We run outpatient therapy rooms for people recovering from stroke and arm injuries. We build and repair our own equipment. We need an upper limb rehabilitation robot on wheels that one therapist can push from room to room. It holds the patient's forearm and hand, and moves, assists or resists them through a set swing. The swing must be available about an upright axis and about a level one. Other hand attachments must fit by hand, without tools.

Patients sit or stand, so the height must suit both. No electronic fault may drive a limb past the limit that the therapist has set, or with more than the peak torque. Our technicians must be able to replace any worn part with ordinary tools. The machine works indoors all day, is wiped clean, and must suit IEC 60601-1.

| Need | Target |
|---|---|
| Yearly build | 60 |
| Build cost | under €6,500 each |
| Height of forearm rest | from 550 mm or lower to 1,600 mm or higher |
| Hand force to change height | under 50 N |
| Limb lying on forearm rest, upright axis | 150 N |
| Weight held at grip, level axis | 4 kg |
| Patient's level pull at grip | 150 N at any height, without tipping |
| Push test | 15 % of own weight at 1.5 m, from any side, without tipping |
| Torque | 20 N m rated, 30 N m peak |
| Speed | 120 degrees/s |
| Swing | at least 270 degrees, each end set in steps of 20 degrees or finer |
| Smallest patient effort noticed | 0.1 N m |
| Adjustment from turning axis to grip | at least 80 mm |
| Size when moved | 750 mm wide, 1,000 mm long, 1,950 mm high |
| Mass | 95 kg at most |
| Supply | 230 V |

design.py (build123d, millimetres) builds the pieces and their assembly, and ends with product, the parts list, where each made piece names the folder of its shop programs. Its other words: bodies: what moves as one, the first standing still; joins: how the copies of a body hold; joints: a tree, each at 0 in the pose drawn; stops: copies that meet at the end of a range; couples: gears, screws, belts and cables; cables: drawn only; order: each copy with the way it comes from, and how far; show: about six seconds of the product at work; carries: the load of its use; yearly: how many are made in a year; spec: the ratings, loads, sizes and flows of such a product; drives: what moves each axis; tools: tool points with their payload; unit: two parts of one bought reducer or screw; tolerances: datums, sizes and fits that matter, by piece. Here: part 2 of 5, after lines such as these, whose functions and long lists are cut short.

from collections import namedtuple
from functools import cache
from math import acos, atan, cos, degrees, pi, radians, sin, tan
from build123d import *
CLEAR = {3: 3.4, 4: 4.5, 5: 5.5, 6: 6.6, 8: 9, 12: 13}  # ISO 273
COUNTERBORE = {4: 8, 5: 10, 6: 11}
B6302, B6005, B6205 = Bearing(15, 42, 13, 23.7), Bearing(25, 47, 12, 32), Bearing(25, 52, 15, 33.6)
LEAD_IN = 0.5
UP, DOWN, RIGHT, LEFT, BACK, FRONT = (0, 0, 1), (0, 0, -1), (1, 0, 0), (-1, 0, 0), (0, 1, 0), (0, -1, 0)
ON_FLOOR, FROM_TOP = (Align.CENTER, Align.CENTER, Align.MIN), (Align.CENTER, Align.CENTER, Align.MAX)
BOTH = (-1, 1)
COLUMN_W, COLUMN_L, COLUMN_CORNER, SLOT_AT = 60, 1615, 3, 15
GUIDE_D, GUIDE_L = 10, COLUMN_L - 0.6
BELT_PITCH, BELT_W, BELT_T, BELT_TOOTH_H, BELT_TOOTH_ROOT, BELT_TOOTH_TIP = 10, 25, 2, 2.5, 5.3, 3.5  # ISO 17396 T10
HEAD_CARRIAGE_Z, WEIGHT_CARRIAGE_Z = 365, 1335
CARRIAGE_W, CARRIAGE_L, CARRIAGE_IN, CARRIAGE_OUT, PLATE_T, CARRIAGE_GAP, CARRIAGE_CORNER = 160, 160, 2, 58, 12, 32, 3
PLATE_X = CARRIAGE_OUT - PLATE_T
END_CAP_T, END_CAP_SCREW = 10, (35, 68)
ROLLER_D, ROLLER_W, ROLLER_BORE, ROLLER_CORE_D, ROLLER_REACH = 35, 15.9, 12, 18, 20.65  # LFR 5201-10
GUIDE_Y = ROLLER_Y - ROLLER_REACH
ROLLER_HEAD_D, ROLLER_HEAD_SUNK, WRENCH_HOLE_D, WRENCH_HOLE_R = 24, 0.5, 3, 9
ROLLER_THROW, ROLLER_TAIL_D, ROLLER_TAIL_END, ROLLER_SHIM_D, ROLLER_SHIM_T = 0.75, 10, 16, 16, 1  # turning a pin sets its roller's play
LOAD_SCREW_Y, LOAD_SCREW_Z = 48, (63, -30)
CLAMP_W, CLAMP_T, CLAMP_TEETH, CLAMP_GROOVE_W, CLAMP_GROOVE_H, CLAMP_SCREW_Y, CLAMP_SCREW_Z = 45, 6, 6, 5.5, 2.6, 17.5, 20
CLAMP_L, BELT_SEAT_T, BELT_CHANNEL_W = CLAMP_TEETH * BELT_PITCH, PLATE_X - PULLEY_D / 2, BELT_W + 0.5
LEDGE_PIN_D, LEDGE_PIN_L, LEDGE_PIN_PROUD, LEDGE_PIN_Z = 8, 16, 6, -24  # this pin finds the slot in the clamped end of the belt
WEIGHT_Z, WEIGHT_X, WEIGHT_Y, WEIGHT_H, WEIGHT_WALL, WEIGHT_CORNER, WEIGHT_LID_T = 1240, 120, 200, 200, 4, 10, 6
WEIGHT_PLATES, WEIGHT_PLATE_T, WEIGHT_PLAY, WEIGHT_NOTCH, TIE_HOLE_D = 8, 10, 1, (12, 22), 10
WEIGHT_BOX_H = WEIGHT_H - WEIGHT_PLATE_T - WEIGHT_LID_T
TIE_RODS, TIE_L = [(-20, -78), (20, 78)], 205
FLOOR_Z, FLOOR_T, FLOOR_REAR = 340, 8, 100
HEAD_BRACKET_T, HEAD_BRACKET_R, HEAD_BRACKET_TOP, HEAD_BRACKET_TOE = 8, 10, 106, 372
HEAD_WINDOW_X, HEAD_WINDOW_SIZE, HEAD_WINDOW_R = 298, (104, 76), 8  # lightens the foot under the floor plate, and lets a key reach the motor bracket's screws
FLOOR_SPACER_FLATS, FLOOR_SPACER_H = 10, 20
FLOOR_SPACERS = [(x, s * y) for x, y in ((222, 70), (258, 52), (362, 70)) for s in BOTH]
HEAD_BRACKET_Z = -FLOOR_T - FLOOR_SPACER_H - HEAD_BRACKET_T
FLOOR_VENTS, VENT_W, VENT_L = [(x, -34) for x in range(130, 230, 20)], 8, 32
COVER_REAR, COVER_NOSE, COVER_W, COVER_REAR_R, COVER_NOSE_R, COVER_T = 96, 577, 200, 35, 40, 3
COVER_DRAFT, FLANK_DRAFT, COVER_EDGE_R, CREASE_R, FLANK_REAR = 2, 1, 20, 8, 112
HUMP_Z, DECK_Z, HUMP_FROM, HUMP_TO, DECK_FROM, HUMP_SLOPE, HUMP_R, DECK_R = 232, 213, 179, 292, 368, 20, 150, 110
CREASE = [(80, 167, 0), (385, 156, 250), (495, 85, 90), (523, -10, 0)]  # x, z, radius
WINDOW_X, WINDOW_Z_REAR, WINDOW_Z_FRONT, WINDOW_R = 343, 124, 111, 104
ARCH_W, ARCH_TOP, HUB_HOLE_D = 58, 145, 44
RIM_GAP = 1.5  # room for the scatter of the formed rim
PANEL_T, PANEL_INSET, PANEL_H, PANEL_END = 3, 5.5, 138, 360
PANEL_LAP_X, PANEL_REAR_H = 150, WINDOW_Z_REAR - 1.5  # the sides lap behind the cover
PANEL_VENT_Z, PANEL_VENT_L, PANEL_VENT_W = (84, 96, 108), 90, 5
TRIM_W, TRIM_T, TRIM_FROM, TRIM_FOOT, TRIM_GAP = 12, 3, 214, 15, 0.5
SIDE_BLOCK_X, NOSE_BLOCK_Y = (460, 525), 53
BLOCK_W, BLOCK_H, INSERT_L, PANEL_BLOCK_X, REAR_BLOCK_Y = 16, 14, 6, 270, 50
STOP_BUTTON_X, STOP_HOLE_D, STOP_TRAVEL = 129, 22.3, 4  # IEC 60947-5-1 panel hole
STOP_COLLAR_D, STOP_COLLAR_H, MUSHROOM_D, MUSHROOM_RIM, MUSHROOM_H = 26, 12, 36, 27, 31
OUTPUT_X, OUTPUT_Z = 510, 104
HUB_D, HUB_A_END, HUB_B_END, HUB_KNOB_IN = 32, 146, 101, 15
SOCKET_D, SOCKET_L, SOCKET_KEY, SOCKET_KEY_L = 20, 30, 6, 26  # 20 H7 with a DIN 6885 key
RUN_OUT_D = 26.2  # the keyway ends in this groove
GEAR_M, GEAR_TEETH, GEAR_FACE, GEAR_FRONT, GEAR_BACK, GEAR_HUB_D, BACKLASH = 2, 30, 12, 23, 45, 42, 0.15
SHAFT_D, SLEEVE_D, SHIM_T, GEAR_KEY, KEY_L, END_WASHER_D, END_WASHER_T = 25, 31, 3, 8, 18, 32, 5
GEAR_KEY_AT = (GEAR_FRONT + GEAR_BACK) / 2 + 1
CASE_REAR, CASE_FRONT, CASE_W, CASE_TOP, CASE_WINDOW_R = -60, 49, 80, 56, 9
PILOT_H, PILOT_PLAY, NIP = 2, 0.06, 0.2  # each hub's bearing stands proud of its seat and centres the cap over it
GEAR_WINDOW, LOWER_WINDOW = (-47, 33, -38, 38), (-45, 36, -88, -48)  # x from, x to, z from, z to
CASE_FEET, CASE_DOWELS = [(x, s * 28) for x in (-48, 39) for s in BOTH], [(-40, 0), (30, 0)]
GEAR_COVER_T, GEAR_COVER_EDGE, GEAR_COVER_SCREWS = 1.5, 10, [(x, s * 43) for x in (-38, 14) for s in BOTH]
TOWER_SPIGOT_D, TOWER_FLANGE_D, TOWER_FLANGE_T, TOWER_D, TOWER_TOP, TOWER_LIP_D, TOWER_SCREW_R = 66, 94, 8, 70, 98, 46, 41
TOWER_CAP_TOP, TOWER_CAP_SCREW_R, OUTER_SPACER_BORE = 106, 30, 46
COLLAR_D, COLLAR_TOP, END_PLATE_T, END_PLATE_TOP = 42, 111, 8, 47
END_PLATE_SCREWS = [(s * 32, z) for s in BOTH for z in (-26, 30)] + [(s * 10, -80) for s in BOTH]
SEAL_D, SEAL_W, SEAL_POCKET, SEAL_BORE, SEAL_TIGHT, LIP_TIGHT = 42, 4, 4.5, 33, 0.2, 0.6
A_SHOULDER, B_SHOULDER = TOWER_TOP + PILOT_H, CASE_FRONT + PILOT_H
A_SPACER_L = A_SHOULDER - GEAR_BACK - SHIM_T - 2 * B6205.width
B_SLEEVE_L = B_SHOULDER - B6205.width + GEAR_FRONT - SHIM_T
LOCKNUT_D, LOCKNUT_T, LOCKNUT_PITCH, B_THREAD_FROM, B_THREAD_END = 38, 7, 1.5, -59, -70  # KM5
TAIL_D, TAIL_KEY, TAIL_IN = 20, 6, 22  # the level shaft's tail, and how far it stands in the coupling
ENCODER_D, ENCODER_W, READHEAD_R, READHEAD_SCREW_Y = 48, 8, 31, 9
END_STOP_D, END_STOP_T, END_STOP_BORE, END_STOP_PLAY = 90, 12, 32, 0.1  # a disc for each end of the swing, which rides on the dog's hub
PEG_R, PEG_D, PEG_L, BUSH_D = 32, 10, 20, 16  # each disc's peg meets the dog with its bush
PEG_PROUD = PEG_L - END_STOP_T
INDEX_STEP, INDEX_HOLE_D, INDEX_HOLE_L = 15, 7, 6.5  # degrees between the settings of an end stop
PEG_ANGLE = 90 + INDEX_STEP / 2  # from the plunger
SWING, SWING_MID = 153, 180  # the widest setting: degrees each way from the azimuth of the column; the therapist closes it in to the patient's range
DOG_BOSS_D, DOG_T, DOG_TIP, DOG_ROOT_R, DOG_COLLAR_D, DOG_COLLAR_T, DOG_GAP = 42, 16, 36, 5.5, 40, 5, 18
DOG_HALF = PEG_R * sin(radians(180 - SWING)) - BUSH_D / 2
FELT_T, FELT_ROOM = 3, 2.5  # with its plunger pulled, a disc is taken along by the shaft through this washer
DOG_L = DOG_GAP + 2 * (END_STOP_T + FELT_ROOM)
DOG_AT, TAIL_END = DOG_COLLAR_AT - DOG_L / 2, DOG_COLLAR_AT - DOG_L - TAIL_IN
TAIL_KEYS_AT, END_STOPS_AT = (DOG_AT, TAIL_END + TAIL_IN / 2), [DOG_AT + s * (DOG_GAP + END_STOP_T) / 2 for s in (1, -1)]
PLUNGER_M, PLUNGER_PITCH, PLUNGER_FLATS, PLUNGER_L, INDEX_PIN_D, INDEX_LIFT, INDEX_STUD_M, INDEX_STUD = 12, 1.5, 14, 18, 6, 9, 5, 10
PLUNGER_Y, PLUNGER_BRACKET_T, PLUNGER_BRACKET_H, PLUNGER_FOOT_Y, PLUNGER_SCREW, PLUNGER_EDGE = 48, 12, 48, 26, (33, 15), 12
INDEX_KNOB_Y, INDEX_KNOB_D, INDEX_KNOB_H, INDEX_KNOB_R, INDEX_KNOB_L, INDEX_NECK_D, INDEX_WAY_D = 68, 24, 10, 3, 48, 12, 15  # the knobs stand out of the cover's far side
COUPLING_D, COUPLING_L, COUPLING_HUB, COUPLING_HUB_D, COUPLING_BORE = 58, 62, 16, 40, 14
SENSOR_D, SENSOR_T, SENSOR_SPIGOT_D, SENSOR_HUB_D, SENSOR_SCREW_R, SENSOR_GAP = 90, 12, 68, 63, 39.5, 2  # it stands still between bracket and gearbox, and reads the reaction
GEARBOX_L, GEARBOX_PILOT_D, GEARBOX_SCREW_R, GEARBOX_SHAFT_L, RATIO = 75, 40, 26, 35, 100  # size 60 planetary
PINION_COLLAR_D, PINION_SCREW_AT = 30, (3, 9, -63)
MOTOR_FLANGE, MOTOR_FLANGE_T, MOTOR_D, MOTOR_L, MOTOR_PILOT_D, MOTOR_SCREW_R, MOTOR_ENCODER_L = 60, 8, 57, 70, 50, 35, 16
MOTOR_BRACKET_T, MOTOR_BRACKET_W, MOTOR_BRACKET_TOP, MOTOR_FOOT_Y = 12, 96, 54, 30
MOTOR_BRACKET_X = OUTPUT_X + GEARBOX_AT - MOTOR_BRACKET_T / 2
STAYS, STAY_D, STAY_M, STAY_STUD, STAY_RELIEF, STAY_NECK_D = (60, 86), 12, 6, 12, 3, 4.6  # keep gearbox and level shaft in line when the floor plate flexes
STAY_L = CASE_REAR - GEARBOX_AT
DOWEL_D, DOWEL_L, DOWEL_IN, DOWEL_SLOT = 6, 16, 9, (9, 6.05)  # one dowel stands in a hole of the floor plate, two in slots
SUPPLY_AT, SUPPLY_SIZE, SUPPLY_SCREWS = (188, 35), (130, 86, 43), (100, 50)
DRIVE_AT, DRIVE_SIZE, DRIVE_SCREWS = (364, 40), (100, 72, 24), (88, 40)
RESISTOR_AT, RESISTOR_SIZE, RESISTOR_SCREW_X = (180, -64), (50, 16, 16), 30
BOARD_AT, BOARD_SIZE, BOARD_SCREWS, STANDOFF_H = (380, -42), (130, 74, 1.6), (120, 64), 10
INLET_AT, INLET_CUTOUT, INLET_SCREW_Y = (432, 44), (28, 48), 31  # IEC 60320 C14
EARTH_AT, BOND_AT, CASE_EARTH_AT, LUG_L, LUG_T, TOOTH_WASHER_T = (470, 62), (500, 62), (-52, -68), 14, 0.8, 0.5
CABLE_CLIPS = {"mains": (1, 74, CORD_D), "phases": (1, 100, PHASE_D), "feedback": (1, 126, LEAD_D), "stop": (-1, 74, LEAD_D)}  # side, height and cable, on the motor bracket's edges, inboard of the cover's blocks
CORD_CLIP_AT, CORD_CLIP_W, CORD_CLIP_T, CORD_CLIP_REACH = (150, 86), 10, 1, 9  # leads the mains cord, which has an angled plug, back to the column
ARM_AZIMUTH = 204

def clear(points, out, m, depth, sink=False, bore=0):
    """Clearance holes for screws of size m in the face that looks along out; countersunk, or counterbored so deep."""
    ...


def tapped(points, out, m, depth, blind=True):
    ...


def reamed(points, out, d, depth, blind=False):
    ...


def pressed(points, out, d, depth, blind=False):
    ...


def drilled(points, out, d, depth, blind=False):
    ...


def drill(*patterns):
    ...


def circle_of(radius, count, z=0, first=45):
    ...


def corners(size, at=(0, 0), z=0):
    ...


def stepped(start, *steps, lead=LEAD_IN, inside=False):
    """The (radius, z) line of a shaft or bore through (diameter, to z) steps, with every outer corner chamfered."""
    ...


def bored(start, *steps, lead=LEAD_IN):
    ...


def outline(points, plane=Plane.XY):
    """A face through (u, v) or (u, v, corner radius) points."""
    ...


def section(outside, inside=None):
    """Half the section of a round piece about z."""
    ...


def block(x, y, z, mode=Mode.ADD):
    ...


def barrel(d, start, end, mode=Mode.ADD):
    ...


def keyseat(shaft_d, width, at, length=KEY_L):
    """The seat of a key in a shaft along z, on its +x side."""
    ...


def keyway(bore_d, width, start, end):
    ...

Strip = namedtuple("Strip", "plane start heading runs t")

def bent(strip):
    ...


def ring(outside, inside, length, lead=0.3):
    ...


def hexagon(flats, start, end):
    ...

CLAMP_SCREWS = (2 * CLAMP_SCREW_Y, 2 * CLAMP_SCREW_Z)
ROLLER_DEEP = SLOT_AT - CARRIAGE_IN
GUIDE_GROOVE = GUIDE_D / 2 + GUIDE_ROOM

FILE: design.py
def make_roller():
    with BuildPart() as part:
        with BuildSketch(Plane.XZ):
            with Locations((ROLLER_CORE_D / 2 + 0.3, 0)):
                Rectangle((ROLLER_D - ROLLER_CORE_D) / 2 - 0.3, ROLLER_W, align=(Align.MIN, Align.CENTER))
            with Locations((ROLLER_REACH, 0)):
                Circle(GUIDE_D / 2 + 0.02, mode=Mode.SUBTRACT)
        revolve(axis=Axis.Z)
    return part.part


def make_roller_core():
    with BuildPart() as part:
        revolve(section(stepped(-ROLLER_W / 2, (ROLLER_CORE_D + 0.4, ROLLER_W / 2), lead=0.3), bored(-ROLLER_W / 2, (ROLLER_BORE, ROLLER_W / 2), lead=0.3)), Axis.Z)
    return part.part


def make_roller_shim():
    with BuildPart() as part:
        barrel(ROLLER_SHIM_D, 0, ROLLER_SHIM_T)
        barrel(ROLLER_TAIL_D + 0.1, 0, ROLLER_SHIM_T, Mode.SUBTRACT)
    return part.part


# The pin's origin lies in the roller's middle plane, on the axis of its head and tail.
ROLLER_PIN_TOP, ROLLER_JOURNAL = ROLLER_DEEP - ROLLER_HEAD_SUNK, (0.3 - ROLLER_W / 2, ROLLER_W / 2)
ROLLER_JOURNAL_D = ROLLER_BORE - 0.03
ROLLER_PIN_OUT = stepped(-ROLLER_TAIL_END, (ROLLER_TAIL_D - 0.04, ROLLER_JOURNAL[1]), (ROLLER_SHIM_D, ROLLER_JOURNAL[1] + 0.7), (ROLLER_HEAD_D - 0.06, ROLLER_PIN_TOP), lead=0.3)
ROLLER_PIN_HOLE = clear([(0, 0, ROLLER_PIN_TOP)], UP, 6, ROLLER_PIN_TOP + ROLLER_TAIL_END, sink=True)
WRENCH_HOLES = drilled([(s * WRENCH_HOLE_R, 0, ROLLER_PIN_TOP) for s in BOTH], UP, WRENCH_HOLE_D, 2, blind=True)


def make_roller_pin():
    """An eccentric, turned with a pin wrench from the carriage's open side; its screw then clamps the roller's inner ring."""
    with BuildPart() as part:
        revolve(section(ROLLER_PIN_OUT), Axis.Z)
        with Locations((ROLLER_THROW, 0)):
            barrel(ROLLER_JOURNAL_D, *ROLLER_JOURNAL)
        drill(ROLLER_PIN_HOLE, WRENCH_HOLES)
    return part.part


END_CAP_HOLES = clear([(END_CAP_SCREW[0], s * END_CAP_SCREW[1], END_CAP_T) for s in BOTH], UP, 4, END_CAP_T, bore=5)


def make_end_cap():
    half = [(PLATE_X, CARRIAGE_GAP, 1), (CARRIAGE_IN, CARRIAGE_GAP, 1), (CARRIAGE_IN, CARRIAGE_W / 2, CARRIAGE_CORNER), (CARRIAGE_OUT, CARRIAGE_W / 2, 1)]
    with BuildPart() as part:
        extrude(outline(half + [(x, -y, r) for x, y, r in half[::-1]]), END_CAP_T, dir=UP)
        chamfer(part.edges().group_by(Axis.Z)[-1], 0.8)
        drill(END_CAP_HOLES, drilled([(SLOT_AT, s * GUIDE_Y, END_CAP_T) for s in BOTH], UP, 2 * GUIDE_GROOVE, END_CAP_T))
    return part.part


CLAMP_GROOVES = [(k + 0.5) * BELT_PITCH - CLAMP_L / 2 for k in range(CLAMP_TEETH)]
CLAMP_HOLES = tapped(corners(CLAMP_SCREWS, z=CLAMP_T) + [(s * CLAMP_SCREW_Y, 0, CLAMP_T) for s in BOTH], UP, 4, CLAMP_T, blind=False)
BELT_SEAT_HOLES = clear(corners(CLAMP_SCREWS, z=BELT_SEAT_T), UP, 4, BELT_SEAT_T)
BELT_END_HOLES = clear([(s * CLAMP_SCREW_Y, 0, 0) for s in BOTH], DOWN, 4, BELT_SEAT_T, sink=True)  # these two screws close the clamp on the belt outside the carriage


def make_belt_clamp():
    with BuildPart() as part:
        with BuildSketch():
            RectangleRounded(CLAMP_W, CLAMP_L, 2)
        extrude(amount=CLAMP_T)
        with BuildSketch(Plane.XY.offset(CLAMP_T)):
            with Locations(*[(0, y) for y in CLAMP_GROOVES]):
                SlotCenterToCenter(BELT_W, CLAMP_GROOVE_W)
        extrude(amount=-CLAMP_GROOVE_H, mode=Mode.SUBTRACT)
        drill(CLAMP_HOLES)
    return part.part


def belt_seat_outline():
    with BuildSketch() as sketch:
        Rectangle(CLAMP_W, CLAMP_L)
        with Locations((0, CLAMP_L / 2)):
            SlotOverall(CLAMP_L + 2 * LEDGE_PIN_Z + LEDGE_PIN_D, LEDGE_PIN_D + 0.2, rotation=90, mode=Mode.SUBTRACT)
        chamfer(sketch.vertices().group_by(Axis.Y)[-1].sort_by(Axis.X)[1:3], 3)
    return sketch.sketch


def make_belt_seat():
    with BuildPart() as part:
        extrude(belt_seat_outline(), BELT_SEAT_T)
        with Locations((0, 0, BELT_SEAT_T)):
            Box(BELT_CHANNEL_W, CLAMP_L, BELT_T, align=FROM_TOP, mode=Mode.SUBTRACT)
        drill(BELT_SEAT_HOLES, BELT_END_HOLES)
    return part.part


# ---------------------------------------------------------------- counterweight

WEIGHT_SCREWS = [(s * LOAD_SCREW_Y, WEIGHT_CARRIAGE_Z + z - WEIGHT_Z - WEIGHT_PLATE_T) for s in BOTH for z in LOAD_SCREW_Z]
WEIGHT_BOX_HOLES = clear([(WEIGHT_X / 2, y, z) for y, z in WEIGHT_SCREWS], RIGHT, 8, WEIGHT_WALL)
WEIGHT_BELT_HOLES = drilled([(WEIGHT_X / 2, y, WEIGHT_CARRIAGE_Z + z - WEIGHT_Z - WEIGHT_PLATE_T) for y, z, _ in corners(CLAMP_SCREWS)], RIGHT, COUNTERBORE[4], WEIGHT_WALL)  # for the belt clamp's screws
WEIGHT_KEY_HOLES = drilled([(-WEIGHT_X / 2, y, z) for y, z in WEIGHT_SCREWS], LEFT, 10, WEIGHT_WALL)  # for the key
WEIGHT_FLOOR_HOLES = tapped([(x, y, WEIGHT_PLATE_T) for x, y in TIE_RODS], UP, 6, WEIGHT_PLATE_T, blind=False)


def make_weight_box():
    with BuildPart() as part:
        with BuildSketch():
            RectangleRounded(WEIGHT_X, WEIGHT_Y, WEIGHT_CORNER)
            RectangleRounded(WEIGHT_X - 2 * WEIGHT_WALL, WEIGHT_Y - 2 * WEIGHT_WALL, WEIGHT_CORNER - WEIGHT_WALL, mode=Mode.SUBTRACT)
        extrude(amount=WEIGHT_BOX_H)
        drill(WEIGHT_BOX_HOLES, WEIGHT_BELT_HOLES, WEIGHT_KEY_HOLES)
    return part.part


def make_weight_floor():
    with BuildPart() as part:
        with BuildSketch():
            RectangleRounded(WEIGHT_X, WEIGHT_Y, WEIGHT_CORNER)
        extrude(amount=WEIGHT_PLATE_T)
        drill(WEIGHT_FLOOR_HOLES)
    return part.part


def make_weight_plate():
    length, width = (size - 2 * (WEIGHT_WALL + WEIGHT_PLAY) for size in (WEIGHT_X, WEIGHT_Y))
    with BuildPart() as part:
        with BuildSketch():
            RectangleRounded(length, width, WEIGHT_CORNER)
            with GridLocations(length, 2 * LOAD_SCREW_Y, 2, 2):
                RectangleRounded(2 * WEIGHT_NOTCH[0], WEIGHT_NOTCH[1], 5, mode=Mode.SUBTRACT)
            with Locations(*TIE_RODS):
                Circle(TIE_HOLE_D / 2, mode=Mode.SUBTRACT)
        extrude(amount=WEIGHT_PLATE_T)
    return part.part


def make_weight_lid():
    with BuildPart() as part:
        with BuildSketch():
            RectangleRounded(WEIGHT_X, WEIGHT_Y, WEIGHT_CORNER)
            with Locations(*TIE_RODS):
                Circle(CLEAR[6] / 2, mode=Mode.SUBTRACT)
        extrude(amount=WEIGHT_LID_T)
    return part.part


# ---------------------------------------------------------------- head: bracket and floor

HEAD_BEND = HEAD_BRACKET_R + HEAD_BRACKET_T
HEAD_BRACKET = Strip(Plane.XZ, (CARRIAGE_OUT, HEAD_BRACKET_TOP), -90, [HEAD_BRACKET_TOP - HEAD_BRACKET_Z - HEAD_BEND, (90, HEAD_BRACKET_R), HEAD_BRACKET_TOE - CARRIAGE_OUT - HEAD_BEND], HEAD_BRACKET_T)
HEAD_BRACKET_BACK_HOLES = clear([(CARRIAGE_OUT + HEAD_BRACKET_T, s * LOAD_SCREW_Y, HEAD_CARRIAGE_Z - FLOOR_Z + z) for s in BOTH for z in LOAD_SCREW_Z], RIGHT, 8, HEAD_BRACKET_T)
HEAD_BRACKET_FOOT_HOLES = clear([(x, y, HEAD_BRACKET_Z) for x, y in FLOOR_SPACERS], DOWN, 6, HEAD_BRACKET_T)
REAR_BLOCKS = [(COVER_REAR + PANEL_INSET + PANEL_T + BLOCK_W / 2, s * REAR_BLOCK_Y) for s in BOTH]
HEAD_BRACKET_KEY_HOLES = drilled([(x, y, HEAD_BRACKET_Z) for x, y in REAR_BLOCKS], DOWN, 9, HEAD_BRACKET_T)  # for the key of the cover screws
SUPPLY_SCREW_PLACES = corners(SUPPLY_SCREWS, SUPPLY_AT) + corners(DRIVE_SCREWS, DRIVE_AT)
HEAD_BRACKET_SERVICE_HOLES = [  # the screws of belt clamp, supply and drive come out through these
    drilled([(CARRIAGE_OUT + HEAD_BRACKET_T, y, HEAD_CARRIAGE_Z - FLOOR_Z + z) for y, z, _ in corners(CLAMP_SCREWS)], RIGHT, COUNTERBORE[4], HEAD_BRACKET_T),
    drilled([(x, y, HEAD_BRACKET_Z) for x, y, _ in SUPPLY_SCREW_PLACES if x < HEAD_BRACKET_TOE and (abs(x - HEAD_WINDOW_X) > HEAD_WINDOW_SIZE[0] / 2 or y > HEAD_WINDOW_SIZE[1] / 2)], DOWN, COUNTERBORE[4], HEAD_BRACKET_T),
]
HEAD_BRACKET_HOLES = [HEAD_BRACKET_BACK_HOLES, HEAD_BRACKET_FOOT_HOLES, HEAD_BRACKET_KEY_HOLES, *HEAD_BRACKET_SERVICE_HOLES]


def make_head_bracket():
    with BuildPart() as part:
        extrude(bent(HEAD_BRACKET), CARRIAGE_W / 2, both=True)
        with BuildSketch(Plane.XY.offset(HEAD_BRACKET_Z)):
            with Locations((HEAD_WINDOW_X, 0)):
                RectangleRounded(*HEAD_WINDOW_SIZE, HEAD_WINDOW_R)
        extrude(amount=HEAD_BRACKET_T, mode=Mode.SUBTRACT)
        drill(*HEAD_BRACKET_HOLES)
    return part.part


FLOOR_SPACER_HOLE = tapped([(0, 0, 0)], DOWN, 6, 14)


def make_floor_spacer():
    with BuildPart() as part:
        hexagon(FLOOR_SPACER_FLATS, 0, FLOOR_SPACER_H)
        barrel(6, FLOOR_SPACER_H, FLOOR_SPACER_H + FLOOR_T)
        drill(FLOOR_SPACER_HOLE)
    return part.part


def under(points):
    return [(p[0], p[1], -FLOOR_T) for p in points]


FLANK_BLOCK_IN, BLOCK_IN = (COVER_T + BLOCK_H * tan(radians(draft)) + BLOCK_W / 2 + 0.02 for draft in (FLANK_DRAFT, COVER_DRAFT))
COVER_BLOCKS = [(x, s * (COVER_W / 2 - inset)) for x, inset in zip(SIDE_BLOCK_X, (FLANK_BLOCK_IN, BLOCK_IN)) for s in BOTH] + [(COVER_NOSE - BLOCK_IN, s * NOSE_BLOCK_Y) for s in BOTH]
COVER_BLOCKS += [(PANEL_BLOCK_X, s * (COVER_W / 2 - PANEL_INSET - PANEL_T - BLOCK_W / 2)) for s in BOTH] + REAR_BLOCKS
BOARD_POSTS = [(i * BOARD_SCREWS[0] / 2, j * BOARD_SCREWS[1] / 2) for i in (-1, 0, 1) for j in BOTH]
FLOOR_SPACER_HOLES = tapped(under(FLOOR_SPACERS), DOWN, 6, FLOOR_T, blind=False)
FLOOR_CASE_HOLES = clear(under((OUTPUT_X + x, y) for x, y in CASE_FEET), DOWN, 8, FLOOR_T)
FLOOR_MOTOR_HOLES = clear(under((MOTOR_BRACKET_X, s * MOTOR_FOOT_Y) for s in BOTH), DOWN, 6, FLOOR_T)
DOWELS = [(OUTPUT_X + x, y) for x, y in CASE_DOWELS[::-1]] + [(MOTOR_BRACKET_X, 0)]
FLOOR_DOWEL_HOLE = reamed([(*DOWELS[0], 0)], UP, DOWEL_D, FLOOR_T)
FLOOR_COVER_HOLES = clear(under(COVER_BLOCKS), DOWN, 4, FLOOR_T)
FLOOR_SUPPLY_HOLES = clear(under(SUPPLY_SCREW_PLACES), DOWN, 3, FLOOR_T)
FLOOR_SMALL_HOLES = tapped(under([(BOARD_AT[0] + x, BOARD_AT[1] + y) for x, y in BOARD_POSTS] + [(RESISTOR_AT[0] + s * RESISTOR_SCREW_X, RESISTOR_AT[1]) for s in BOTH] + [(INLET_AT[0], INLET_AT[1] + s * INLET_SCREW_Y) for s in BOTH] + [CORD_CLIP_AT]), DOWN, 3, FLOOR_T, blind=False)
FLOOR_EARTH_HOLES = tapped(under([EARTH_AT, BOND_AT]), DOWN, 4, FLOOR_T, blind=False)
FLOOR_HOLES = [FLOOR_SPACER_HOLES, FLOOR_CASE_HOLES, FLOOR_MOTOR_HOLES, FLOOR_COVER_HOLES, FLOOR_SUPPLY_HOLES, FLOOR_SMALL_HOLES, FLOOR_EARTH_HOLES]


def head_plan(inset=0, rear=COVER_REAR):
    half = [(rear + inset, COVER_W / 2 - inset, COVER_REAR_R - inset), (COVER_NOSE - inset, COVER_W / 2 - inset, COVER_NOSE_R - inset)]
    return outline([(x, -y, r) for x, y, r in half] + half[::-1])


def floor_outline():
    with BuildSketch() as sketch:
        add(head_plan(rear=FLOOR_REAR))
        with Locations(*FLOOR_VENTS):
            SlotOverall(VENT_L, VENT_W, rotation=90, mode=Mode.SUBTRACT)
        with Locations(INLET_AT):
            RectangleRounded(*INLET_CUTOUT, 2, mode=Mode.SUBTRACT)
    return sketch.sketch


def make_floor_plate():
    with BuildPart() as part:
        extrude(floor_outline(), FLOOR_T, dir=DOWN)
        with BuildSketch():
            with Locations(*DOWELS[1:]):
                SlotOverall(*DOWEL_SLOT)
        extrude(amount=-FLOOR_T, mode=Mode.SUBTRACT)
        drill(FLOOR_DOWEL_HOLE, *FLOOR_HOLES)
    return part.part


# ---------------------------------------------------------------- head: cover


def slope_z(x):
    return HUMP_Z - (HUMP_FROM - x) * tan(radians(HUMP_SLOPE))


def side_view(line, inset, plane=Plane.XZ):
    """What lies under a line of (x, z, radius), drawn inset nearer."""
    with BuildSketch(plane) as sketch:
        add(outline(line + [(line[-1][0], -20), (line[0][0], -20)]))
        if inset:
            offset(amount=-inset, kind=Kind.INTERSECTION)
    return sketch.sketch


@cache
def cover_body(inset):
    """The cover's shape, inset from its skin: a humped crown with rounded edges over flanks that stand proud below a crease."""
    rear, nose = COVER_REAR - 16, COVER_NOSE + 16
    crown = [(rear, slope_z(rear), 0), (HUMP_FROM, HUMP_Z, HUMP_R), (HUMP_TO, HUMP_Z, DECK_R), (DECK_FROM, DECK_Z, DECK_R), (nose, DECK_Z, 0)]
    side = Plane((0, -COVER_W / 2, 0), x_dir=RIGHT, z_dir=Vector(FRONT).rotate(Axis.X, -FLANK_DRAFT))
    with BuildPart() as flanks:
        extrude(side_view(CREASE, inset, side.offset(-inset)), -2 * CREASE_R)
        fillet([e for e in flanks.faces().sort_by(Axis.Y)[0].edges() if e.center().Z > 0 and e.center().X > COVER_REAR], CREASE_R - inset)
        mirror(about=Plane.XZ)
        extrude(head_plan(inset, FLANK_REAR), HUMP_Z, dir=UP, taper=FLANK_DRAFT, mode=Mode.INTERSECT)
    with BuildPart() as body:
        extrude(head_plan(inset), HUMP_Z + 10, dir=UP, taper=COVER_DRAFT)
        extrude(side_view(crown, inset), COVER_W, both=True, mode=Mode.INTERSECT)
        top = [e for e in body.edges() if e.bounding_box().min.Z > DECK_Z - 30 and not (e.length > COVER_W / 2 and abs(e.center().Y) < 1 and HUMP_FROM - 40 < e.center().X < DECK_FROM + 40)]
        fillet(top, COVER_EDGE_R - inset)
        add(flanks.part)
    return body.part


WINDOW = [(COVER_REAR - 16, WINDOW_Z_REAR), (COVER_REAR + COVER_REAR_R, WINDOW_Z_REAR), (WINDOW_X, WINDOW_Z_FRONT, WINDOW_R), (WINDOW_X, -20), (COVER_REAR - 16, -20)]
STOP_SEAT = Location((STOP_BUTTON_X, 0, slope_z(STOP_BUTTON_X)), (0, -HUMP_SLOPE, 0))
STOP_HOLE = drilled([tuple(STOP_SEAT.position)], tuple(Plane(STOP_SEAT).z_dir), STOP_HOLE_D, COVER_T + 1)
HUB_HOLE = drilled([(OUTPUT_X, 0, DECK_Z)], UP, HUB_HOLE_D, COVER_T + 1)
INDEX_WAYS = drilled([(OUTPUT_X + x, COVER_W / 2, OUTPUT_Z) for x in END_STOPS_AT], BACK, INDEX_WAY_D, 2 * COVER_T)


def make_cover():
    with BuildPart() as part:
        add(cover_body(0))
        add(cover_body(COVER_T), mode=Mode.SUBTRACT)
        split(bisect_by=Plane.XY.offset(RIM_GAP))
        extrude(outline(WINDOW, Plane.XZ), COVER_W, both=True, mode=Mode.SUBTRACT)
        with BuildSketch(Plane.YZ.offset(COVER_NOSE - 15)):
            SlotOverall(2 * ARCH_TOP, ARCH_W, rotation=90)
        extrude(amount=20, mode=Mode.SUBTRACT)
        drill(STOP_HOLE, HUB_HOLE, INDEX_WAYS)
    return part.part


PANEL_R = COVER_REAR_R - PANEL_INSET - PANEL_T
PANEL_SIDE = PANEL_END - COVER_REAR - COVER_REAR_R
PANEL = Strip(Plane.XY, (PANEL_END, COVER_W / 2 - PANEL_INSET), 180, [PANEL_SIDE, (90, PANEL_R), COVER_W - 2 * COVER_REAR_R, (90, PANEL_R), PANEL_SIDE], PANEL_T)


def make_blue_panel():
    with BuildPart() as part:
        extrude(bent(PANEL), PANEL_H, dir=UP)
        block((COVER_REAR, PANEL_LAP_X), (-COVER_W / 2, COVER_W / 2), (PANEL_REAR_H, PANEL_H), Mode.SUBTRACT)
        with BuildSketch(Plane.YZ.offset(COVER_REAR + PANEL_INSET)):
            with Locations(*[(0, z) for z in PANEL_VENT_Z]):
                SlotOverall(PANEL_VENT_L, PANEL_VENT_W)
        extrude(amount=PANEL_T, mode=Mode.SUBTRACT)
    return part.part


def make_trim():
    with BuildPart() as part:
        with BuildSketch():
            add(offset(outline(WINDOW), -TRIM_GAP, mode=Mode.PRIVATE))
            add(offset(outline(WINDOW), -TRIM_GAP - TRIM_W, mode=Mode.PRIVATE), mode=Mode.SUBTRACT)
            with Locations((TRIM_FROM, TRIM_FOOT)):
                Rectangle(WINDOW_X, WINDOW_Z_REAR, align=Align.MIN, mode=Mode.INTERSECT)
        extrude(amount=TRIM_T, dir=UP)
    return part.part


def make_cover_block():
    with BuildPart() as part:
        with BuildSketch():
            RectangleRounded(BLOCK_W, BLOCK_W, 2)
        extrude(amount=BLOCK_H)
        drill(drilled([(0, 0, 0)], DOWN, 5, BLOCK_H))
    return part.part


def make_stop_switch():
    with BuildPart() as part:
        barrel(STOP_COLLAR_D, 0, STOP_COLLAR_H)
        barrel(22, -14, 0)
        block((-10, 10), (-4.5, 4.5), (-40, -14))
        barrel(16.1, 2, STOP_COLLAR_H, Mode.SUBTRACT)
    return part.part


def make_stop_mushroom():
    skirt, rim, hem = STOP_COLLAR_D / 2, MUSHROOM_D / 2, STOP_COLLAR_H + STOP_TRAVEL
    with BuildPart() as part:
        with BuildSketch(Plane.XZ):
            with BuildLine():
                Polyline((0, MUSHROOM_H), (0, 2 + STOP_TRAVEL), (8, 2 + STOP_TRAVEL), (8, hem), (skirt, hem), (skirt + 1, MUSHROOM_RIM - 3), (rim, MUSHROOM_RIM - 2), (rim, MUSHROOM_RIM))
                TangentArc((0, MUSHROOM_H), (rim, MUSHROOM_RIM), tangent=(1, 0))
            make_face()
        revolve(axis=Axis.Z)
    return part.part


def make_stop_nut():
    return ring(STOP_COLLAR_D, 22, 6)


# ---------------------------------------------------------------- gear housing (origin where the shafts cross)

CASE_FOOT_HOLES = tapped([(x, y, -OUTPUT_Z) for x, y in CASE_FEET], DOWN, 8, 14)
CASE_DOWEL_HOLES = pressed([(x, y, -OUTPUT_Z) for x, y in CASE_DOWELS], DOWN, DOWEL_D, DOWEL_IN + 1, blind=True)
CASE_TOWER_HOLES = tapped(circle_of(TOWER_SCREW_R, 4, CASE_TOP), UP, 5, 10)
CASE_END_HOLES = tapped([(CASE_FRONT, y, z) for y, z in END_PLATE_SCREWS], RIGHT, 4, 9.5)
CASE_SIDE_HOLES = [tapped([(x, s * CASE_W / 2, z) for x, z in GEAR_COVER_SCREWS], (0, s, 0), 3, 6) for s in BOTH]
CASE_READHEAD_HOLES = tapped([(CASE_REAR, s * READHEAD_SCREW_Y, -READHEAD_R) for s in BOTH], LEFT, 3, 7)
CASE_STAY_HOLES = tapped([(CASE_REAR, y, z) for y, z, _ in corners(STAYS)], LEFT, STAY_M, STAY_STUD + 1.5)
CASE_EARTH_HOLE = tapped([(CASE_EARTH_AT[0], CASE_W / 2, CASE_EARTH_AT[1])], BACK, 4, 8)

CASE_PLUNGER_HOLES = tapped([(CASE_REAR, PLUNGER_SCREW[0], s * PLUNGER_SCREW[1]) for s in BOTH], LEFT, 6, GEAR_WINDOW[0] - CASE_REAR, blind=False)


def window(x0, x1, z0, z1, radius=CASE_WINDOW_R):
    return [(x0, z0, radius), (x1, z0, radius), (x1, z1, radius), (x0, z1, radius)]


def make_gear_housing():
    with BuildPart() as part:
        block((CASE_REAR, CASE_FRONT), (-CASE_W / 2, CASE_W / 2), (-OUTPUT_Z, CASE_TOP))
        for sizes in (GEAR_WINDOW, LOWER_WINDOW):
            extrude(outline(window(*sizes), Plane.XZ), CASE_W, both=True, mode=Mode.SUBTRACT)
        barrel(TOWER_SPIGOT_D, GEAR_WINDOW[3] - CASE_WINDOW_R, CASE_TOP, Mode.SUBTRACT)
        # The front bearing locates the level shaft; the rear one floats in its through bore.
        drill(drilled([(CASE_FRONT, 0, 0)], RIGHT, B6005.outside, CASE_FRONT - CASE_REAR), drilled([(CASE_FRONT, 0, 0)], RIGHT, B6205.outside, B6205.width - PILOT_H, blind=True))
        mouths = [e for e in part.edges().filter_by(GeomType.CIRCLE) if e.is_closed and (not CASE_REAR + 1 < e.arc_center.X < CASE_FRONT - 1 or e.arc_center.Z > CASE_TOP - 1)]
        chamfer(mouths, LEAD_IN)
        drill(CASE_FOOT_HOLES, CASE_DOWEL_HOLES, CASE_TOWER_HOLES, CASE_END_HOLES, *CASE_SIDE_HOLES, CASE_READHEAD_HOLES, CASE_PLUNGER_HOLES, CASE_STAY_HOLES, CASE_EARTH_HOLE)
    return part.part


def make_gear_cover():
    x0, x1, z0, z1 = GEAR_WINDOW
    with BuildPart() as part:
        with BuildSketch():
            add(outline(window(x0 - GEAR_COVER_EDGE, x1 + GEAR_COVER_EDGE, z0 - GEAR_COVER_EDGE, z1 + GEAR_COVER_EDGE, 4)))
            with Locations(*GEAR_COVER_SCREWS):
                Circle(CLEAR[3] / 2, mode=Mode.SUBTRACT)
        extrude(amount=GEAR_COVER_T, dir=UP)
    return part.part


END_PLATE_HOLES = clear([(CASE_FRONT + END_PLATE_T, y, z) for y, z in END_PLATE_SCREWS], RIGHT, 4, END_PLATE_T, bore=4)
END_PLATE = [(-CASE_W / 2, -OUTPUT_Z + 1, 2), (CASE_W / 2, -OUTPUT_Z + 1, 2), (CASE_W / 2, END_PLATE_TOP, 6), (-CASE_W / 2, END_PLATE_TOP, 6)]


PILOT_D = B6205.outside + PILOT_PLAY
END_PLATE_SEATS = [(PILOT_D, PILOT_H + NIP / 2), (SEAL_D, PILOT_H + SEAL_POCKET)]


def make_end_plate():
    with BuildPart() as part:
        extrude(outline(END_PLATE, Plane.YZ.offset(CASE_FRONT)), END_PLATE_T, dir=RIGHT)
        drill(*[drilled([(CASE_FRONT, 0, 0)], LEFT, d, depth, blind=True) for d, depth in END_PLATE_SEATS])
        chamfer(part.edges().filter_by(GeomType.CIRCLE).filter_by(lambda e: e.is_closed and (e.arc_center.X < CASE_FRONT + 1 or e.radius < PILOT_D / 2 - 1 and e.arc_center.X < B_SHOULDER + 1)), LEAD_IN)
        drill(drilled([(CASE_FRONT, 0, 0)], LEFT, SEAL_BORE, END_PLATE_T), END_PLATE_HOLES)
    return part.part


TOWER_OUT = stepped(GEAR_BACK, (TOWER_SPIGOT_D - 0.04, CASE_TOP), (TOWER_FLANGE_D, CASE_TOP + TOWER_FLANGE_T), (TOWER_D, TOWER_TOP))
TOWER_IN = bored(GEAR_BACK, (TOWER_LIP_D, GEAR_BACK + SHIM_T), (B6205.outside, TOWER_TOP))
TOWER_FLANGE_HOLES = clear(circle_of(TOWER_SCREW_R, 4, CASE_TOP + TOWER_FLANGE_T), UP, 5, TOWER_FLANGE_T)
TOWER_TOP_HOLES = tapped(circle_of(TOWER_CAP_SCREW_R, 4, TOWER_TOP, first=0), UP, 4, 9.5)


def make_bearing_tower():
    with BuildPart() as part:
        revolve(section(TOWER_OUT, TOWER_IN), Axis.Z)
        drill(TOWER_FLANGE_HOLES, TOWER_TOP_HOLES)
    return part.part


TOWER_CAP_FOOT = TOWER_TOP + NIP  # the cap bears on the outer rings, clear of the tower
TOWER_CAP_OUT = stepped(TOWER_CAP_FOOT, (TOWER_D, TOWER_CAP_TOP), (COLLAR_D, COLLAR_TOP))
TOWER_CAP_IN = bored(TOWER_CAP_FOOT, (PILOT_D, A_SHOULDER), (SEAL_D, A_SHOULDER + SEAL_POCKET), (SEAL_BORE, COLLAR_TOP), lead=0.3)
TOWER_CAP_HOLES = clear(circle_of(TOWER_CAP_SCREW_R, 4, TOWER_CAP_TOP, first=0), UP, 4, TOWER_CAP_TOP - TOWER_CAP_FOOT, sink=True)


def make_tower_cap():
    with BuildPart() as part:
        revolve(section(TOWER_CAP_OUT, TOWER_CAP_IN), Axis.Z)
        drill(TOWER_CAP_HOLES)
    return part.part


def make_lip_seal():
    """Drawn free: its rim is larger than its seat, and its lip smaller than the hub."""
    rim, hub, lip = (SEAL_D + SEAL_TIGHT) / 2, HUB_D / 2, (HUB_D - LIP_TIGHT) / 2
    with BuildPart() as part:
        revolve(outline([(rim, 0), (rim, SEAL_W - 0.4), (rim - 0.4, SEAL_W), (hub + 1, SEAL_W), (lip, 1.2), (lip, 0.6), (hub + 1.2, 0.6), (hub + 2, SEAL_W - 1.2), (rim - 1.2, SEAL_W - 1.2), (rim - 1.2, 0)], Plane.XZ), Axis.Z)
    return part.part


# ---------------------------------------------------------------- output shafts and gears (z along each shaft)


def hub_holes(end):
    """The locking knob's way across a hub: clear on its -y side, tapped on the other."""
    return [clear([(0, -HUB_D / 2, end - HUB_KNOB_IN)], FRONT, 6, HUB_D / 2), tapped([(0, HUB_D / 2, end - HUB_KNOB_IN)], BACK, 6, HUB_D / 2, blind=False)]


def socket_line(end):
    return [(SOCKET_D / 2, end - SOCKET_L), (SOCKET_D / 2, end - 1), (SOCKET_D / 2 + 1, end)]


def socket(end):
    """The attachment socket in a hub."""
    revolve(section(socket_line(end)), Axis.Z, mode=Mode.SUBTRACT)
    barrel(RUN_OUT_D, end - SOCKET_L, end - SOCKET_KEY_L, Mode.SUBTRACT)
    keyway(SOCKET_D, SOCKET_KEY, end - SOCKET_KEY_L, end)
    drill(*hub_holes(end))


SHAFT_A_END = GEAR_FRONT + 0.5
SHAFT_A_OUT = stepped(SHAFT_A_END, (SHAFT_D, A_SHOULDER), (HUB_D, HUB_A_END))
SHAFT_A_HOLE = tapped([(0, 0, SHAFT_A_END)], DOWN, 6, 13)
SHAFT_B_OUT = stepped(TAIL_END, (TAIL_D, B_THREAD_END), (SHAFT_D, B_SHOULDER), (HUB_D, HUB_B_END))


def make_vertical_shaft():
    with BuildPart() as part:
        revolve(section(SHAFT_A_OUT), Axis.Z)
        socket(HUB_A_END)
        keyseat(SHAFT_D, GEAR_KEY, GEAR_KEY_AT)
        drill(SHAFT_A_HOLE)
    return part.part


def make_level_shaft():
    with BuildPart() as part:
        revolve(section(SHAFT_B_OUT), Axis.Z)
        socket(HUB_B_END)
        keyseat(SHAFT_D, GEAR_KEY, -GEAR_KEY_AT)
        for at in TAIL_KEYS_AT:
            keyseat(TAIL_D, TAIL_KEY, at)
    return part.part


def make_mitre_gear():
    """A straight bevel gear with its cone's apex at the origin; the teeth are those of the back cone's spur gear."""
    cone, slant = GEAR_M * GEAR_TEETH / 2 / sin(radians(45)), sin(radians(45))
    toe, base = 1 - GEAR_FACE / cone, cone * cos(radians(20))

    def flank(height, side):
        pressure = acos(min(base / (cone + height), 1))
        half = (pi * GEAR_M / 2 - BACKLASH / 2) / (2 * cone) + tan(radians(20)) - radians(20) - tan(pressure) + pressure
        return side * (cone + height) * sin(half), height

    def on_cone(height, size):
        return size * (cone + height) * slant, size * (cone - height) * slant

    root = -1.25 * GEAR_M
    with BuildPart() as tooth:
        for size in (toe, 1):
            with BuildSketch(Plane((size * cone * slant, 0, size * cone * slant), x_dir=FRONT, z_dir=(1, 0, 1))):
                with BuildLine():
                    arcs = [ThreePointArc(*(Vector(flank(h, side)) * size for h in (root, 0, GEAR_M))) for side in BOTH]
                    Line(arcs[0] @ 1, arcs[1] @ 1)
                    Polyline(arcs[0] @ 0, arcs[0] @ 0 - Vector(0, 0.8), arcs[1] @ 0 - Vector(0, 0.8), arcs[1] @ 0)
                make_face()
        loft(ruled=True)
    with BuildPart() as part:
        front, heel = on_cone(root, toe - 0.01), on_cone(root - 3, 1.01)
        revolve(section([(front[0] - GEAR_FRONT + front[1], GEAR_FRONT), front, on_cone(root, 1.01), heel, (GEAR_HUB_D / 2, heel[1]), (GEAR_HUB_D / 2, GEAR_BACK)], bored(GEAR_FRONT, (SHAFT_D, GEAR_BACK))), Axis.Z)
        with PolarLocations(0, GEAR_TEETH):
            add(tooth.part)
        keyway(SHAFT_D, GEAR_KEY, 0, GEAR_BACK)
    return part.part


SLEEVE_BORE = SHAFT_D + 0.1


def make_gear_shim():
    return ring(SLEEVE_D, SLEEVE_BORE, SHIM_T)


def make_inner_spacer():
    return ring(SLEEVE_D, SLEEVE_BORE, A_SPACER_L)


def make_outer_spacer():
    return ring(B6205.outside - 0.1, OUTER_SPACER_BORE, A_SPACER_L)


def make_gear_sleeve():
    return ring(SLEEVE_D, SLEEVE_BORE, B_SLEEVE_L)


END_WASHER_OUT = stepped(0, (END_WASHER_D, END_WASHER_T))
END_WASHER_HOLE = clear([(0, 0, END_WASHER_T)], UP, 6, END_WASHER_T, sink=True)


def make_end_washer():
    with BuildPart() as part:
        revolve(section(END_WASHER_OUT), Axis.Z)
        drill(END_WASHER_HOLE)
    return part.part


def make_locknut():
    with BuildPart() as part:
        revolve(section([(LOCKNUT_D / 2, 0), (LOCKNUT_D / 2, LOCKNUT_T - 2), (B6005.ring / 2 - 0.5, LOCKNUT_T)], bored(0, (SHAFT_D, LOCKNUT_T))), Axis.Z)
        with PolarLocations(LOCKNUT_D / 2, 4):
            Box(4, 5, LOCKNUT_T, align=ON_FLOOR, mode=Mode.SUBTRACT)
    return part.part


SHAFT_B_TURN = 17.5 * 360 / GEAR_TEETH  # a gap of its gear meets a tooth of the other


# ---------------------------------------------------------------- end stops, which the therapist sets

# To set one: bring the arm against it, pull its knob, lead the arm to the patient's limit, and let go. The pin springs into the next hole.
DOG_ANGLE = PEG_ANGLE + 90 + ARM_AZIMUTH - SWING_MID - SHAFT_B_TURN  # from the keyway; in mid-swing the dog points away from the pegs
DOG_JOURNAL_D, DOG_BORE = END_STOP_BORE - END_STOP_PLAY, TAIL_D + 0.02
DOG_OUT = stepped(-DOG_L / 2, (DOG_JOURNAL_D, -DOG_GAP / 2), (DOG_COLLAR_D, DOG_GAP / 2), (DOG_JOURNAL_D, DOG_L / 2))
DOG_IN = bored(-DOG_L / 2, (DOG_BORE, DOG_L / 2))
DOG_SET_HOLE = tapped([(0, -DOG_BOSS_D / 2, 0)], FRONT, 5, DOG_BOSS_D / 2, blind=False)


def dog_outline():
    with BuildSketch() as sketch:
        Circle(DOG_BOSS_D / 2)
        with Locations(Rot(0, 0, DOG_ANGLE)):
            Rectangle(DOG_TIP, 2 * DOG_HALF, align=(Align.MIN, Align.CENTER))
        fillet([v for v in sketch.vertices() if abs(Vector(v).rotate(Axis.Z, -DOG_ANGLE).Y) > DOG_HALF - 1 and Vector(v).length < DOG_TIP], DOG_ROOT_R)
    return sketch.sketch


def make_stop_dog():
    with BuildPart() as part:
        extrude(dog_outline(), DOG_T / 2, both=True)
        revolve(section(DOG_OUT), Axis.Z)
        revolve(section(DOG_IN), Axis.Z, mode=Mode.SUBTRACT)
        keyway(TAIL_D, TAIL_KEY, -DOG_L / 2, DOG_L / 2)
        drill(DOG_SET_HOLE)
    return part.part


def make_dog_collar():
    return ring(DOG_COLLAR_D, TAIL_D + 0.1, DOG_COLLAR_T)


# A disc's origin lies in the face that looks at the dog, and its peg on +x, between two index holes.
END_STOP_OUT, END_STOP_IN = stepped(0, (END_STOP_D, END_STOP_T)), bored(0, (END_STOP_BORE, END_STOP_T))
PEG_HOLE = pressed([(PEG_R, 0, 0)], DOWN, PEG_D, END_STOP_T)
INDEX_HOLES = [drilled([(x, y, z)], tuple(Vector(x, y).normalized()), INDEX_HOLE_D, INDEX_HOLE_L, blind=True) for x, y, z in circle_of(END_STOP_D / 2, 360 // INDEX_STEP, END_STOP_T / 2, INDEX_STEP / 2)]


def make_end_stop():
    with BuildPart() as part:
        revolve(section(END_STOP_OUT, END_STOP_IN), Axis.Z)
        drill(PEG_HOLE, *INDEX_HOLES)
    return part.part


def make_end_stop_bush():
    return ring(BUSH_D, PEG_D + 0.05, PEG_PROUD)


def make_felt_washer():
    """Drawn free: it is thicker than its room."""
    with BuildPart() as part:
        barrel(DOG_COLLAR_D, 0, FELT_T)
        barrel(END_STOP_BORE, 0, FELT_T, Mode.SUBTRACT)
    return part.part


# The bracket shares the gear housing's origin.
PLUNGER_BACK, PLUNGER_FOOT_X, PLUNGER_TOE = PLUNGER_Y + PLUNGER_BRACKET_T, CASE_REAR - PLUNGER_BRACKET_T, END_STOPS_AT[1] - PLUNGER_EDGE
PLUNGER_BRACKET = [(CASE_REAR, PLUNGER_FOOT_Y), (CASE_REAR, PLUNGER_BACK, 3), (PLUNGER_TOE, PLUNGER_BACK), (PLUNGER_TOE, PLUNGER_Y), (PLUNGER_FOOT_X, PLUNGER_Y, 8.5), (PLUNGER_FOOT_X, PLUNGER_FOOT_Y)]
PLUNGER_FOOT_HOLES = clear([(PLUNGER_FOOT_X, y, z) for _, y, z in CASE_PLUNGER_HOLES.points], LEFT, 6, PLUNGER_BRACKET_T)
PLUNGER_HOLES = drilled([(x, PLUNGER_BACK, 0) for x in END_STOPS_AT], BACK, PLUNGER_M, PLUNGER_BRACKET_T)  # tapped M12 x 1.5


def make_plunger_bracket():
    with BuildPart() as part:
        extrude(outline(PLUNGER_BRACKET), PLUNGER_BRACKET_H / 2, both=True)
        drill(PLUNGER_FOOT_HOLES, PLUNGER_HOLES)
    return part.part


# The plunger runs along z from the bracket's inner face; its spring holds the pin's collar on the floor of the chamber.
INDEX_COLLAR, INDEX_SHOULDER = (2, 5), INDEX_KNOB_Y - PLUNGER_Y


def make_index_plunger():
    with BuildPart() as part:
        revolve(section(stepped(0, (PLUNGER_M, PLUNGER_BRACKET_T + 1), lead=1)), Axis.Z)
        hexagon(PLUNGER_FLATS, PLUNGER_BRACKET_T, PLUNGER_L)
        barrel(INDEX_PIN_D + 0.06, 0, PLUNGER_L, Mode.SUBTRACT)
        barrel(INDEX_PIN_D + 2.5, INDEX_COLLAR[0], INDEX_COLLAR[1] + INDEX_LIFT, Mode.SUBTRACT)
    return part.part


def make_index_pin():
    with BuildPart() as part:
        revolve(section(stepped(-INDEX_LIFT, (INDEX_PIN_D, INDEX_COLLAR[0]), (INDEX_PIN_D + 2, INDEX_COLLAR[1]), (INDEX_PIN_D, INDEX_SHOULDER), (INDEX_STUD_M, INDEX_SHOULDER + INDEX_STUD))), Axis.Z)
    return part.part


INDEX_KNOB_OUT = stepped(0, (INDEX_NECK_D, INDEX_KNOB_L - INDEX_KNOB_H), (INDEX_KNOB_D, INDEX_KNOB_L))[:-2] + [(INDEX_KNOB_D / 2, INDEX_KNOB_L, INDEX_KNOB_R)]
INDEX_KNOB_HOLE = tapped([(0, 0, 0)], DOWN, INDEX_STUD_M, INDEX_STUD + 2)


def make_index_knob():
    with BuildPart() as part:
        revolve(section(INDEX_KNOB_OUT), Axis.Z)
        drill(INDEX_KNOB_HOLE)
    return part.part


# ---------------------------------------------------------------- motor bracket and stays

MOTOR_BRACKET = [(-MOTOR_BRACKET_W / 2, -OUTPUT_Z), (MOTOR_BRACKET_W / 2, -OUTPUT_Z), (MOTOR_BRACKET_W / 2, MOTOR_BRACKET_TOP, 10), (-MOTOR_BRACKET_W / 2, MOTOR_BRACKET_TOP, 10)]
MOTOR_BRACKET_WINDOW = window(-30, 30, -84, -52)
MOTOR_BRACKET_HOLES = tapped(circle_of(SENSOR_SCREW_R, 4, MOTOR_BRACKET_T, first=0), UP, 5, MOTOR_BRACKET_T, blind=False)
MOTOR_STAY_HOLES = clear(corners(STAYS), DOWN, STAY_M, MOTOR_BRACKET_T)
MOTOR_FOOT_HOLES = tapped([(s * MOTOR_FOOT_Y, -OUTPUT_Z, MOTOR_BRACKET_T / 2) for s in BOTH], FRONT, 6, 14)
MOTOR_DOWEL_HOLE = pressed([(0, -OUTPUT_Z, MOTOR_BRACKET_T / 2)], FRONT, DOWEL_D, DOWEL_IN + 1, blind=True)
MOTOR_CLIP_HOLES = {name: tapped([(side * MOTOR_BRACKET_W / 2, z - OUTPUT_Z + CORD_CLIP_REACH, MOTOR_BRACKET_T / 2)], (side, 0, 0), 3, 7) for name, (side, z, _) in CABLE_CLIPS.items()}


def make_motor_bracket():
    with BuildPart() as part:
        with BuildSketch():
            add(outline(MOTOR_BRACKET))
            add(outline(MOTOR_BRACKET_WINDOW), mode=Mode.SUBTRACT)
            Circle(SENSOR_SPIGOT_D / 2, mode=Mode.SUBTRACT)
        extrude(amount=MOTOR_BRACKET_T)
        chamfer(part.edges().filter_by(GeomType.CIRCLE).filter_by(lambda e: e.is_closed).sort_by(Axis.Z)[-1], LEAD_IN)
        drill(MOTOR_BRACKET_HOLES, MOTOR_STAY_HOLES, MOTOR_FOOT_HOLES, MOTOR_DOWEL_HOLE, *MOTOR_CLIP_HOLES.values())
    return part.part


STAY_OUT = stepped(0, (STAY_D, STAY_L), (STAY_NECK_D, STAY_L + STAY_RELIEF), (STAY_M, STAY_L + STAY_STUD))
STAY_HOLE = tapped([(0, 0, 0)], DOWN, STAY_M, 15)
STAY_TOMMY_HOLE = drilled([(0, STAY_D / 2, STAY_L / 2)], BACK, 4, STAY_D)


def make_drive_stay():
    with BuildPart() as part:
        revolve(section(STAY_OUT), Axis.Z)
        drill(STAY_HOLE, STAY_TOMMY_HOLE)
    return part.part


# ---------------------------------------------------------------- bought drive parts

SENSOR_RIM_HOLES = clear(circle_of(SENSOR_SCREW_R, 4, SENSOR_T, first=0), UP, 5, SENSOR_T)
SENSOR_HUB_HOLES = clear(circle_of(GEARBOX_SCREW_R, 4, SENSOR_T), UP, 5, SENSOR_T, bore=5)
COUPLING_SEATS = ((COUPLING_BORE, COUPLING_HUB / 2), (TAIL_D, COUPLING_L - COUPLING_HUB / 2))  # bore, and where its set screw stands
COUPLING_HOLES = [tapped([(0, COUPLING_HUB_D / 2, z)], BACK, 5, (COUPLING_HUB_D - bore) / 2 + 1, blind=False) for bore, z in COUPLING_SEATS]
READHEAD_HOLES = clear([(s * READHEAD_SCREW_Y, -READHEAD_R, -19) for s in BOTH], DOWN, 3, 19)
GEARBOX_FACE_HOLES = tapped(circle_of(GEARBOX_SCREW_R, 4), UP, 5, 10)
GEARBOX_MOTOR_HOLES = tapped(circle_of(MOTOR_SCREW_R, 4, -GEARBOX_L), DOWN, 4, 10)
PINION_THREAD = tapped([(0, *PINION_SCREW_AT[1:])], RIGHT, 4, PINION_COLLAR_D / 2, blind=False)
MOTOR_HOLES = clear(circle_of(MOTOR_SCREW_R, 4, -MOTOR_FLANGE_T), DOWN, 4, MOTOR_FLANGE_T)


def keyed_stub(start, end):
    """The 14 mm end of a bought shaft, with the key that comes in it."""
    barrel(COUPLING_BORE, start, end)
    block((0, COUPLING_BORE / 2 + 2), (-2.5, 2.5), (start + 2, end - 2))


def make_torque_sensor():
    """A disc whose gauged web joins the rim on the bracket to the hub on the gearbox."""
    hub, web, spigot = SENSOR_HUB_D / 2, SENSOR_HUB_D / 2 + 1.5, (SENSOR_SPIGOT_D - 0.04) / 2
    with BuildPart() as part:
        revolve(section(stepped(0, (SENSOR_D, SENSOR_T)), bored(0, (GEARBOX_PILOT_D, SENSOR_T))), Axis.Z)
        revolve(outline([(hub, 0), (hub, -PILOT_H), (spigot - LEAD_IN, -PILOT_H), (spigot, LEAD_IN - PILOT_H), (spigot, 0)], Plane.XZ), Axis.Z)
        revolve(outline([(hub, SENSOR_T), (hub, SENSOR_T / 3), (web, SENSOR_T / 3), (web, SENSOR_T)], Plane.XZ), Axis.Z, mode=Mode.SUBTRACT)
        drill(SENSOR_RIM_HOLES, SENSOR_HUB_HOLES)
    return part.part


def make_coupling():
    """A friction torque limiter on a flexible hub."""
    steps = [(COUPLING_HUB_D, COUPLING_HUB), (COUPLING_D - 8, COUPLING_HUB + 10), (COUPLING_D, COUPLING_L - COUPLING_HUB), (COUPLING_HUB_D, COUPLING_L)]
    with BuildPart() as part:
        revolve(section(stepped(0, *steps), bored(0, (COUPLING_BORE + 0.02, COUPLING_L / 2), (TAIL_D + 0.02, COUPLING_L))), Axis.Z)
        keyway(COUPLING_BORE, 5, 0, COUPLING_L / 2)
        keyway(TAIL_D, TAIL_KEY, COUPLING_L / 2, COUPLING_L)
        drill(*COUPLING_HOLES)
    return part.part


def make_encoder_ring():
    return ring(ENCODER_D, TAIL_D + 0.04, ENCODER_W, LEAD_IN)


def make_encoder_readhead():
    with BuildPart() as part:
        block((-14, 14), (-READHEAD_R - 6, -ENCODER_D / 2 - 0.4), (-19, 0))
        drill(READHEAD_HOLES)
    return part.part


def make_gearbox():
    with BuildPart() as part:
        with BuildSketch(Plane.XY.offset(-GEARBOX_L)):
            RectangleRounded(MOTOR_FLANGE, MOTOR_FLANGE, 4)
        extrude(amount=22)
        barrel(MOTOR_FLANGE, 22 - GEARBOX_L, 0)
        barrel(GEARBOX_PILOT_D - 0.02, 0, 3)
        barrel(17.1, -20, 3, Mode.SUBTRACT)
        barrel(44.1, -50, -20, Mode.SUBTRACT)
        barrel(PINION_COLLAR_D + 0.4, -GEARBOX_L, -50, Mode.SUBTRACT)
        barrel(MOTOR_PILOT_D, -GEARBOX_L, 3 - GEARBOX_L, Mode.SUBTRACT)
        drill(GEARBOX_FACE_HOLES, GEARBOX_MOTOR_HOLES, drilled([(MOTOR_FLANGE / 2, *PINION_SCREW_AT[1:])], RIGHT, 8, MOTOR_FLANGE / 2))
    return part.part


def make_gearbox_output():
    with BuildPart() as part:
        barrel(44, -49.9, -20.1)
        barrel(17, -20.1, 5)
        barrel(COUPLING_BORE, 5, GEARBOX_SHAFT_L - 18)
        keyed_stub(GEARBOX_SHAFT_L - 18, GEARBOX_SHAFT_L)
        barrel(12.2, -50, -25, Mode.SUBTRACT)
    return part.part


def make_gearbox_input():
    with BuildPart() as part:
        barrel(PINION_COLLAR_D, 5 - GEARBOX_L, -50.1)
        barrel(12, -50.1, -26)
        barrel(8, -GEARBOX_L, 21 - GEARBOX_L, Mode.SUBTRACT)
        block((-0.75, 0.75), (0, PINION_COLLAR_D), (-GEARBOX_L, -50.1), Mode.SUBTRACT)  # the clamp's slit
        drill(PINION_THREAD, clear([(PINION_COLLAR_D / 2, *PINION_SCREW_AT[1:])], RIGHT, 4, PINION_COLLAR_D / 2, bore=PINION_COLLAR_D / 2 - PINION_SCREW_AT[0]))
    return part.part
